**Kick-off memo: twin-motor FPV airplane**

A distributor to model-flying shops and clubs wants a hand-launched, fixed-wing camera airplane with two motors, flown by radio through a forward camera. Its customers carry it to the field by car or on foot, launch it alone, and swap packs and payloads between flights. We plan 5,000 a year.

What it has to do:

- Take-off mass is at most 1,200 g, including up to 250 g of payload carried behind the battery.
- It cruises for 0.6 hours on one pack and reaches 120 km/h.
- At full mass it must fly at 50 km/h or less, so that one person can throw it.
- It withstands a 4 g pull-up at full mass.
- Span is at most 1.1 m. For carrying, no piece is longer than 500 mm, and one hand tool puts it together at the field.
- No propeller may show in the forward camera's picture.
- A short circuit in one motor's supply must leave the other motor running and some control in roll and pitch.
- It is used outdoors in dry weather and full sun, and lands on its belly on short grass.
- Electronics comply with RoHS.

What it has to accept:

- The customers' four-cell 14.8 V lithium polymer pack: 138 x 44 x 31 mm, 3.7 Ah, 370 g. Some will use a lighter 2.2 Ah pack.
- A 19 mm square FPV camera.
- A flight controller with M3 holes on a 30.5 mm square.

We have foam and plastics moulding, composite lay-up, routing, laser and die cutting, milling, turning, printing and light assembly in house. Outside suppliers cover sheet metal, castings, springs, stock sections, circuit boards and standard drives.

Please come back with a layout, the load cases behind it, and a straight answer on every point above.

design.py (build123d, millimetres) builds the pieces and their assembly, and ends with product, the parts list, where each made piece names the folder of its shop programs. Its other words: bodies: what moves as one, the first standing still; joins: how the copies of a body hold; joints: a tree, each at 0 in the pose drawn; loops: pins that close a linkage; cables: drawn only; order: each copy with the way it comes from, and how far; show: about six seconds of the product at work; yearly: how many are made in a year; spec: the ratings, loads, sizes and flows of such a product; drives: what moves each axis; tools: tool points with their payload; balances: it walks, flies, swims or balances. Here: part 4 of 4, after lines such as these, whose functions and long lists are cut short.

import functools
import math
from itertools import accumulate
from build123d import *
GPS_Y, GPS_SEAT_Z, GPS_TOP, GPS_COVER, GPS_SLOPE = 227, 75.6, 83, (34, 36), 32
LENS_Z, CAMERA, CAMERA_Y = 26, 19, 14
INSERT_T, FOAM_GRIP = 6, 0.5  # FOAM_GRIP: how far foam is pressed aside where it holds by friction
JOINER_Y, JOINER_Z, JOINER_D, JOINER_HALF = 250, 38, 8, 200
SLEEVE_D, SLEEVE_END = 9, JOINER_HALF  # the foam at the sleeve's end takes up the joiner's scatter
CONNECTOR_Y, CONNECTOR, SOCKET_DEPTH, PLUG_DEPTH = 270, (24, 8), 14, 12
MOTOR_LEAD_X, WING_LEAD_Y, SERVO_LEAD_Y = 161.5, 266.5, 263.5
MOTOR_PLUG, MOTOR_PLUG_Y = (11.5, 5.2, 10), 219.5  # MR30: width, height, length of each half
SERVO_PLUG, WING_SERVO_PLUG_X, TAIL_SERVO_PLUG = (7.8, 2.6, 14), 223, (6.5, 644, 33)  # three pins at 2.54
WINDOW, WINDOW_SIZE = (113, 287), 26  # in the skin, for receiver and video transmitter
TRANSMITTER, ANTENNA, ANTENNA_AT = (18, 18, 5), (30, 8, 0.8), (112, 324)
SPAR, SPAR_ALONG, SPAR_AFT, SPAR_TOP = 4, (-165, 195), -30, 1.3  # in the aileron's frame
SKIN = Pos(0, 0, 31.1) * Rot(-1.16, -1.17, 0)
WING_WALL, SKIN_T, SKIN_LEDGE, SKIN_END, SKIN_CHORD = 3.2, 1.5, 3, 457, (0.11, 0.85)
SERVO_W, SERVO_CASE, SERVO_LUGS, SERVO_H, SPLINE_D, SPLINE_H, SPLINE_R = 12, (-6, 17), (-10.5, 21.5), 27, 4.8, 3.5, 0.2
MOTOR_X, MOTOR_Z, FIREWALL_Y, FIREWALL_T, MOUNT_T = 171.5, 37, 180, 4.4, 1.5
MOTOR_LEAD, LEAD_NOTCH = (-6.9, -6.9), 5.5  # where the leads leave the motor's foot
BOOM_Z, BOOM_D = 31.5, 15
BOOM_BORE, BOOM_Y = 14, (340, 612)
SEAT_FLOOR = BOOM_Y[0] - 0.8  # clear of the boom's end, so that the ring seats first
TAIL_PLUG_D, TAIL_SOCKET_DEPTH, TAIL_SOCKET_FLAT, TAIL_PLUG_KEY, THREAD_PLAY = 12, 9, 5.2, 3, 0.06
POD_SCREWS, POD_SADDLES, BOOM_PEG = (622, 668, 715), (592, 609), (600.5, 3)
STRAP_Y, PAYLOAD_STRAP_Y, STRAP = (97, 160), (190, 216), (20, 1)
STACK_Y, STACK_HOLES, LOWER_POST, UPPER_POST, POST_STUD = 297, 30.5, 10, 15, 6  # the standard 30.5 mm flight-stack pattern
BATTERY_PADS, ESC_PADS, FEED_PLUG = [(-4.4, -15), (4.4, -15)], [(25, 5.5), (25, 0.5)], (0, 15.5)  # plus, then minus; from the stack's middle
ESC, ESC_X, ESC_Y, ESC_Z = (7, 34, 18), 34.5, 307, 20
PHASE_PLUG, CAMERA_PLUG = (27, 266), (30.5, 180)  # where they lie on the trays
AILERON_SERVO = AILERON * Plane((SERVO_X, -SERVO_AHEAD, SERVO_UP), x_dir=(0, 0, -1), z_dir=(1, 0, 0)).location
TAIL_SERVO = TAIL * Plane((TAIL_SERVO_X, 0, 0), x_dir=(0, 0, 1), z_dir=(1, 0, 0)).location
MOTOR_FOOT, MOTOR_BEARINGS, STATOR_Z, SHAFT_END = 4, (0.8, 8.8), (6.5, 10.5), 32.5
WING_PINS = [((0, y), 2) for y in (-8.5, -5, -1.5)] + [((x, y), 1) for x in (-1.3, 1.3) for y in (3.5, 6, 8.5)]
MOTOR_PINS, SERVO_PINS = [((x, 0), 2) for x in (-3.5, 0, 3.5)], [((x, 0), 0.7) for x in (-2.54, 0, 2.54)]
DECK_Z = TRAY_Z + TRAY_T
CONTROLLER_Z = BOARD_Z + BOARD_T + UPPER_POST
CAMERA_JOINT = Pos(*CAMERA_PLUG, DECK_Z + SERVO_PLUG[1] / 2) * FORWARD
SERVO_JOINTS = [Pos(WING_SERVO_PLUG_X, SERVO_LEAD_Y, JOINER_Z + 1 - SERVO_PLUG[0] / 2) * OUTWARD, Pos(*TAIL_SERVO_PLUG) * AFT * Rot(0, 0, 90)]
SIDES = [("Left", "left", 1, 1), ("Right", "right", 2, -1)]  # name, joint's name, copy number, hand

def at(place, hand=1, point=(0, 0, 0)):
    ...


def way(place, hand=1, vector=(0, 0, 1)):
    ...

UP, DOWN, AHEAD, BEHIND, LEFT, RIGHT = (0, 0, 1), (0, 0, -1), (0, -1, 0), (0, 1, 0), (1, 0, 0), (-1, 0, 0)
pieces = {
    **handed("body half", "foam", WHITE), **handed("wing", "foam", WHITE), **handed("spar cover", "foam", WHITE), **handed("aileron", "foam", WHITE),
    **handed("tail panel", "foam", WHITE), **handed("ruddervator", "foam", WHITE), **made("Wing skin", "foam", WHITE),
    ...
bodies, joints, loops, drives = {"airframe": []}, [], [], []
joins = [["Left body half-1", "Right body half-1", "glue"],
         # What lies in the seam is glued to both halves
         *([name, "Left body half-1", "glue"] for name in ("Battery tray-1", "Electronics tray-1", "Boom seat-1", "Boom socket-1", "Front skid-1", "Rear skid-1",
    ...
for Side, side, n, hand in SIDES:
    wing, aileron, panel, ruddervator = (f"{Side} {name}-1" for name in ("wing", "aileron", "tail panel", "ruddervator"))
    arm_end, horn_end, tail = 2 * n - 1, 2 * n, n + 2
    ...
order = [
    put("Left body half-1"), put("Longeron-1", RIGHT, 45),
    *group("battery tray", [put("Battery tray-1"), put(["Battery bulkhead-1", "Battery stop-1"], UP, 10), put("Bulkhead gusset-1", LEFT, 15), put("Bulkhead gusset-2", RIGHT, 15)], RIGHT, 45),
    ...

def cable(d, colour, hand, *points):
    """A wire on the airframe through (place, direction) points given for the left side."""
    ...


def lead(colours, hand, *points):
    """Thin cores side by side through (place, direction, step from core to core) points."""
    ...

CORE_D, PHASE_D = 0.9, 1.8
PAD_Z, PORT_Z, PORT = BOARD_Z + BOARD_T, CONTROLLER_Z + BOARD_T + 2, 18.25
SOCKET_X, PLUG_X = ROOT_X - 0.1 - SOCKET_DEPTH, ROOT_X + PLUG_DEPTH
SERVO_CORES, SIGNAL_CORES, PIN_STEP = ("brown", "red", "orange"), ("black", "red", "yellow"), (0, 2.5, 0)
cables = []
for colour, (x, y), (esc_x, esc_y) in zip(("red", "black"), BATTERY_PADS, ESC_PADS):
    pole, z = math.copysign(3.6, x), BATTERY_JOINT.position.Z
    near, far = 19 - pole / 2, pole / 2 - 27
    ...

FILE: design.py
for Side, side, n, hand in SIDES:
    for k, colour in enumerate(("red", "yellow", "black")):
        y, x, bay_x = CONNECTOR_Y + WING_PINS[k][0][1], MOTOR_LEAD_X + PHASE_D * (k - 1), PHASE_PLUG[0] - MOTOR_PINS[k][0][0]
        lane, over, low = WING_LEAD_Y - 3 + PHASE_D * k, JOINER_Z + (SLEEVE_D + PHASE_D) / 2 + 0.1, DECK_Z + MOTOR_PLUG[1] / 2
        cables += [cable(PHASE_D, colour, hand, ((ESC_X - 1, ESC_Y - ESC[1] / 2, ESC_Z + 2 + 2.5 * k), AHEAD), ((bay_x, PHASE_PLUG[1] + MOTOR_PLUG[2], low), AHEAD)),
                   cable(PHASE_D, colour, hand, ((bay_x, PHASE_PLUG[1] - MOTOR_PLUG[2], low), AHEAD), ((bay_x, JOINER_Y, low + 6), UP), ((bay_x, y - 6, low + 14), (0, 0.9, 0.4)),
                         ((38, y, JOINER_Z), LEFT), ((SOCKET_X, y, JOINER_Z), LEFT)),
                   cable(PHASE_D, colour, hand, ((PLUG_X, y, JOINER_Z), LEFT), ((100, lane, 37), LEFT), ((x - 8, lane, 38), LEFT),
                         ((x, 255, over - 1.7), (0, -0.8, 0.6)), ((x, JOINER_Y, over), AHEAD), ((x, 242, JOINER_Z), (0, -0.6, -0.8)),
                         ((x, MOTOR_PLUG_Y + MOTOR_PLUG[2], 31.2), AHEAD)),
                   cable(PHASE_D, colour, hand, ((x, MOTOR_PLUG_Y - MOTOR_PLUG[2], 31.2), AHEAD), ((x, 196, 30.5), AHEAD),
                         *(((MOTOR_X + MOTOR_LEAD[0] + 1.2 * (k - 1), end, MOTOR_Z + MOTOR_LEAD[1] + 0.7 - 1.6 * (k % 2)), AHEAD)
                           for end in (FIREWALL_Y + 2, FIREWALL_Y - MOUNT_T - MOTOR_FOOT - 0.9)))]
    servo_pins, spare_pins = ((CONNECTOR_Y + 6, JOINER_Z + row) for row in (1.3, -1.3))
    boom_pins = BOOM_Z + 1.3 * hand
    wing_ends, tail_ends = ([at(joint, 1, (0, 0, end * SERVO_PLUG[2])) for end in (-1, 1)] for joint in SERVO_JOINTS)
    cables += [
        *lead(("black", "red", "white"), hand, ((ESC_X - ESC[0] / 2, ESC_Y + 5, ESC_Z + 14), RIGHT, BEHIND), ((PORT, STACK_Y + 9, PORT_Z), RIGHT, BEHIND)),
        *lead(SERVO_CORES, hand, ((PORT, STACK_Y - 9, PORT_Z), LEFT, BEHIND), ((36, *servo_pins), LEFT, PIN_STEP), ((SOCKET_X, *servo_pins), LEFT, PIN_STEP)),
        *lead(SIGNAL_CORES, hand, ((PORT, STACK_Y - 5, PORT_Z), LEFT, BEHIND), ((36, *spare_pins), LEFT, PIN_STEP), ((SOCKET_X, *spare_pins), LEFT, PIN_STEP)),
        *lead(SERVO_CORES, hand, ((PLUG_X, *servo_pins), LEFT, PIN_STEP), ((110, WING_LEAD_Y + 3.2, 37.5), LEFT, UP), ((180, WING_LEAD_Y + 2.5, 37.5), LEFT, UP),
              ((200, SERVO_LEAD_Y, 35.5), LEFT, UP), (wing_ends[0], LEFT, UP)),
        *lead(SERVO_CORES, hand, (wing_ends[1], LEFT, UP), (at(AILERON_SERVO, 1, (2.5, 13, -SERVO_H)), way(AILERON_SERVO), UP)),
        *lead(SIGNAL_CORES, hand, ((PLUG_X, *spare_pins), LEFT, PIN_STEP), ((100, CONNECTOR_Y + 2, 33), LEFT, BEHIND),
              (at(SKIN, 1, (WINDOW[0], WINDOW[1] - TRANSMITTER[1] / 2, 3)), BEHIND, RIGHT)),
        *lead(SERVO_CORES, hand, ((3, STACK_Y + PORT, PORT_Z), BEHIND, LEFT), ((0, SEAT_FLOOR - TAIL_SOCKET_DEPTH, boom_pins), BEHIND, (2.54, 0, 0))),
        # In the boom they pass over the ring's pin
        *lead(SERVO_CORES, hand, ((0, BOOM_Y[0] + 8, boom_pins), BEHIND, (2.54, 0, 0)), *(((2.5, y, BOOM_Z + 3.5), BEHIND, UP) for y in (BOOM_Y[0] + 40, BOOM_Y[1] - 6)),
              ((5.8, POD_SCREWS[0], BOOM_Z + 2), BEHIND, UP), (tail_ends[0], BEHIND, UP)),
        *lead(SERVO_CORES, hand, (tail_ends[1], BEHIND, UP), ((7, POD_SCREWS[1], BOOM_Z + 5), BEHIND, UP),
              (at(TAIL_SERVO, 1, (0, SERVO_CASE[1], 4 - SERVO_H)), way(TAIL_SERVO, 1, AHEAD), UP))]
camera_ends, loop_x = [at(CAMERA_JOINT, 1, (0, 0, end * SERVO_PLUG[2])) for end in (1, -1)], CAMERA_PLUG[0] - 1
cables += [*lead((*SIGNAL_CORES, "green"), 1, ((0, STACK_Y - PORT, PORT_Z), AHEAD, LEFT), ((0, GPS_Y + 18, 50), AHEAD, LEFT), ((0, GPS_Y + 10.8, 60), UP, LEFT),
                 ((0, GPS_Y + 10.8, 66), UP, LEFT), ((0, GPS_Y + 7.5, 70), AHEAD, LEFT)),
           *lead(SIGNAL_CORES, 1, ((5, CAMERA_Y + 2 * INSERT_T, LENS_Z), BEHIND, LEFT), ((7, 30, LENS_Z + 5), UP, LEFT), ((16, 31, 42.5), (0.8, 0.2, 0.5), BEHIND),
                 ((23.6, 42, 44), BEHIND, UP), ((23.8, 66, 44), BEHIND, UP), ((loop_x, 130, 44), BEHIND, LEFT), ((loop_x, 136, 38), DOWN, LEFT), ((loop_x, 130, 32), AHEAD, LEFT),
                 ((loop_x, 104, 32), AHEAD, LEFT), ((loop_x, 98, 26), DOWN, LEFT), ((loop_x, 104, 20), BEHIND, LEFT), (camera_ends[0], BEHIND, LEFT)),
           *lead(SIGNAL_CORES, 1, (camera_ends[1], BEHIND, LEFT), ((29, 238, 45), (0, 1, 0.3), LEFT), ((6, STACK_Y - PORT, PORT_Z), BEHIND, LEFT)),
           cable(1.1, "black", 1, (at(SKIN, 1, (WINDOW[0], WINDOW[1] + TRANSMITTER[1] / 2 - 2, TRANSMITTER[2] + 0.6)), BEHIND),
                 (at(SKIN, 1, (WINDOW[0], WINDOW[1] + 18, SKIN_T + SPAR + 1.5)), BEHIND), (at(SKIN, 1, (*ANTENNA_AT, SKIN_T + ANTENNA[2] + 0.5)), BEHIND)),
           *lead(("red", "black", "yellow"), 1, *(((0, STACK_Y + FEED_PLUG[1], z), UP, (1.25, 0, 0)) for z in (PAD_Z + 2, CONTROLLER_Z)))]

SPIN = 1080
product = {
    "name": "Twin-motor V-tail fixed-wing FPV airplane",
    "yearly": 5000,
    "pieces": pieces, "bodies": bodies, "joins": joins, "joints": joints, "loops": loops, "drives": drives, "cables": cables, "order": order,
    "balances": True,
    # What the tray takes behind the pack, in its two spare pairs of strap slots; pack and payload share what is left to the take-off limit of 1,200 g
    "tools": [{"on": "Battery tray-1", "at": [0, sum(PAYLOAD_STRAP_Y) / 2, DECK_Z], "payload_kg": 0.25}],
    "spec": {"size": [980, 737, 152], "grams": 545 + 445, "volts": 14.8, "watts": 74, "run_hours": 0.6, "use": "outdoor", "rpm": 21000},
    "show": [{"move": {"left propeller": SPIN * k, "right propeller": SPIN * k, "left aileron servo": roll, "right aileron servo": -roll,
                       "left ruddervator": pitch + yaw, "right ruddervator": pitch - yaw}, "seconds": 0.9, "steady": True}
             for k, (roll, pitch, yaw) in enumerate(((26, 0, 0), (-26, 0, 0), (0, 25, 0), (0, -25, 0), (12, 0, 25), (-12, 0, -25), (0, 0, 0)), 1)],
}
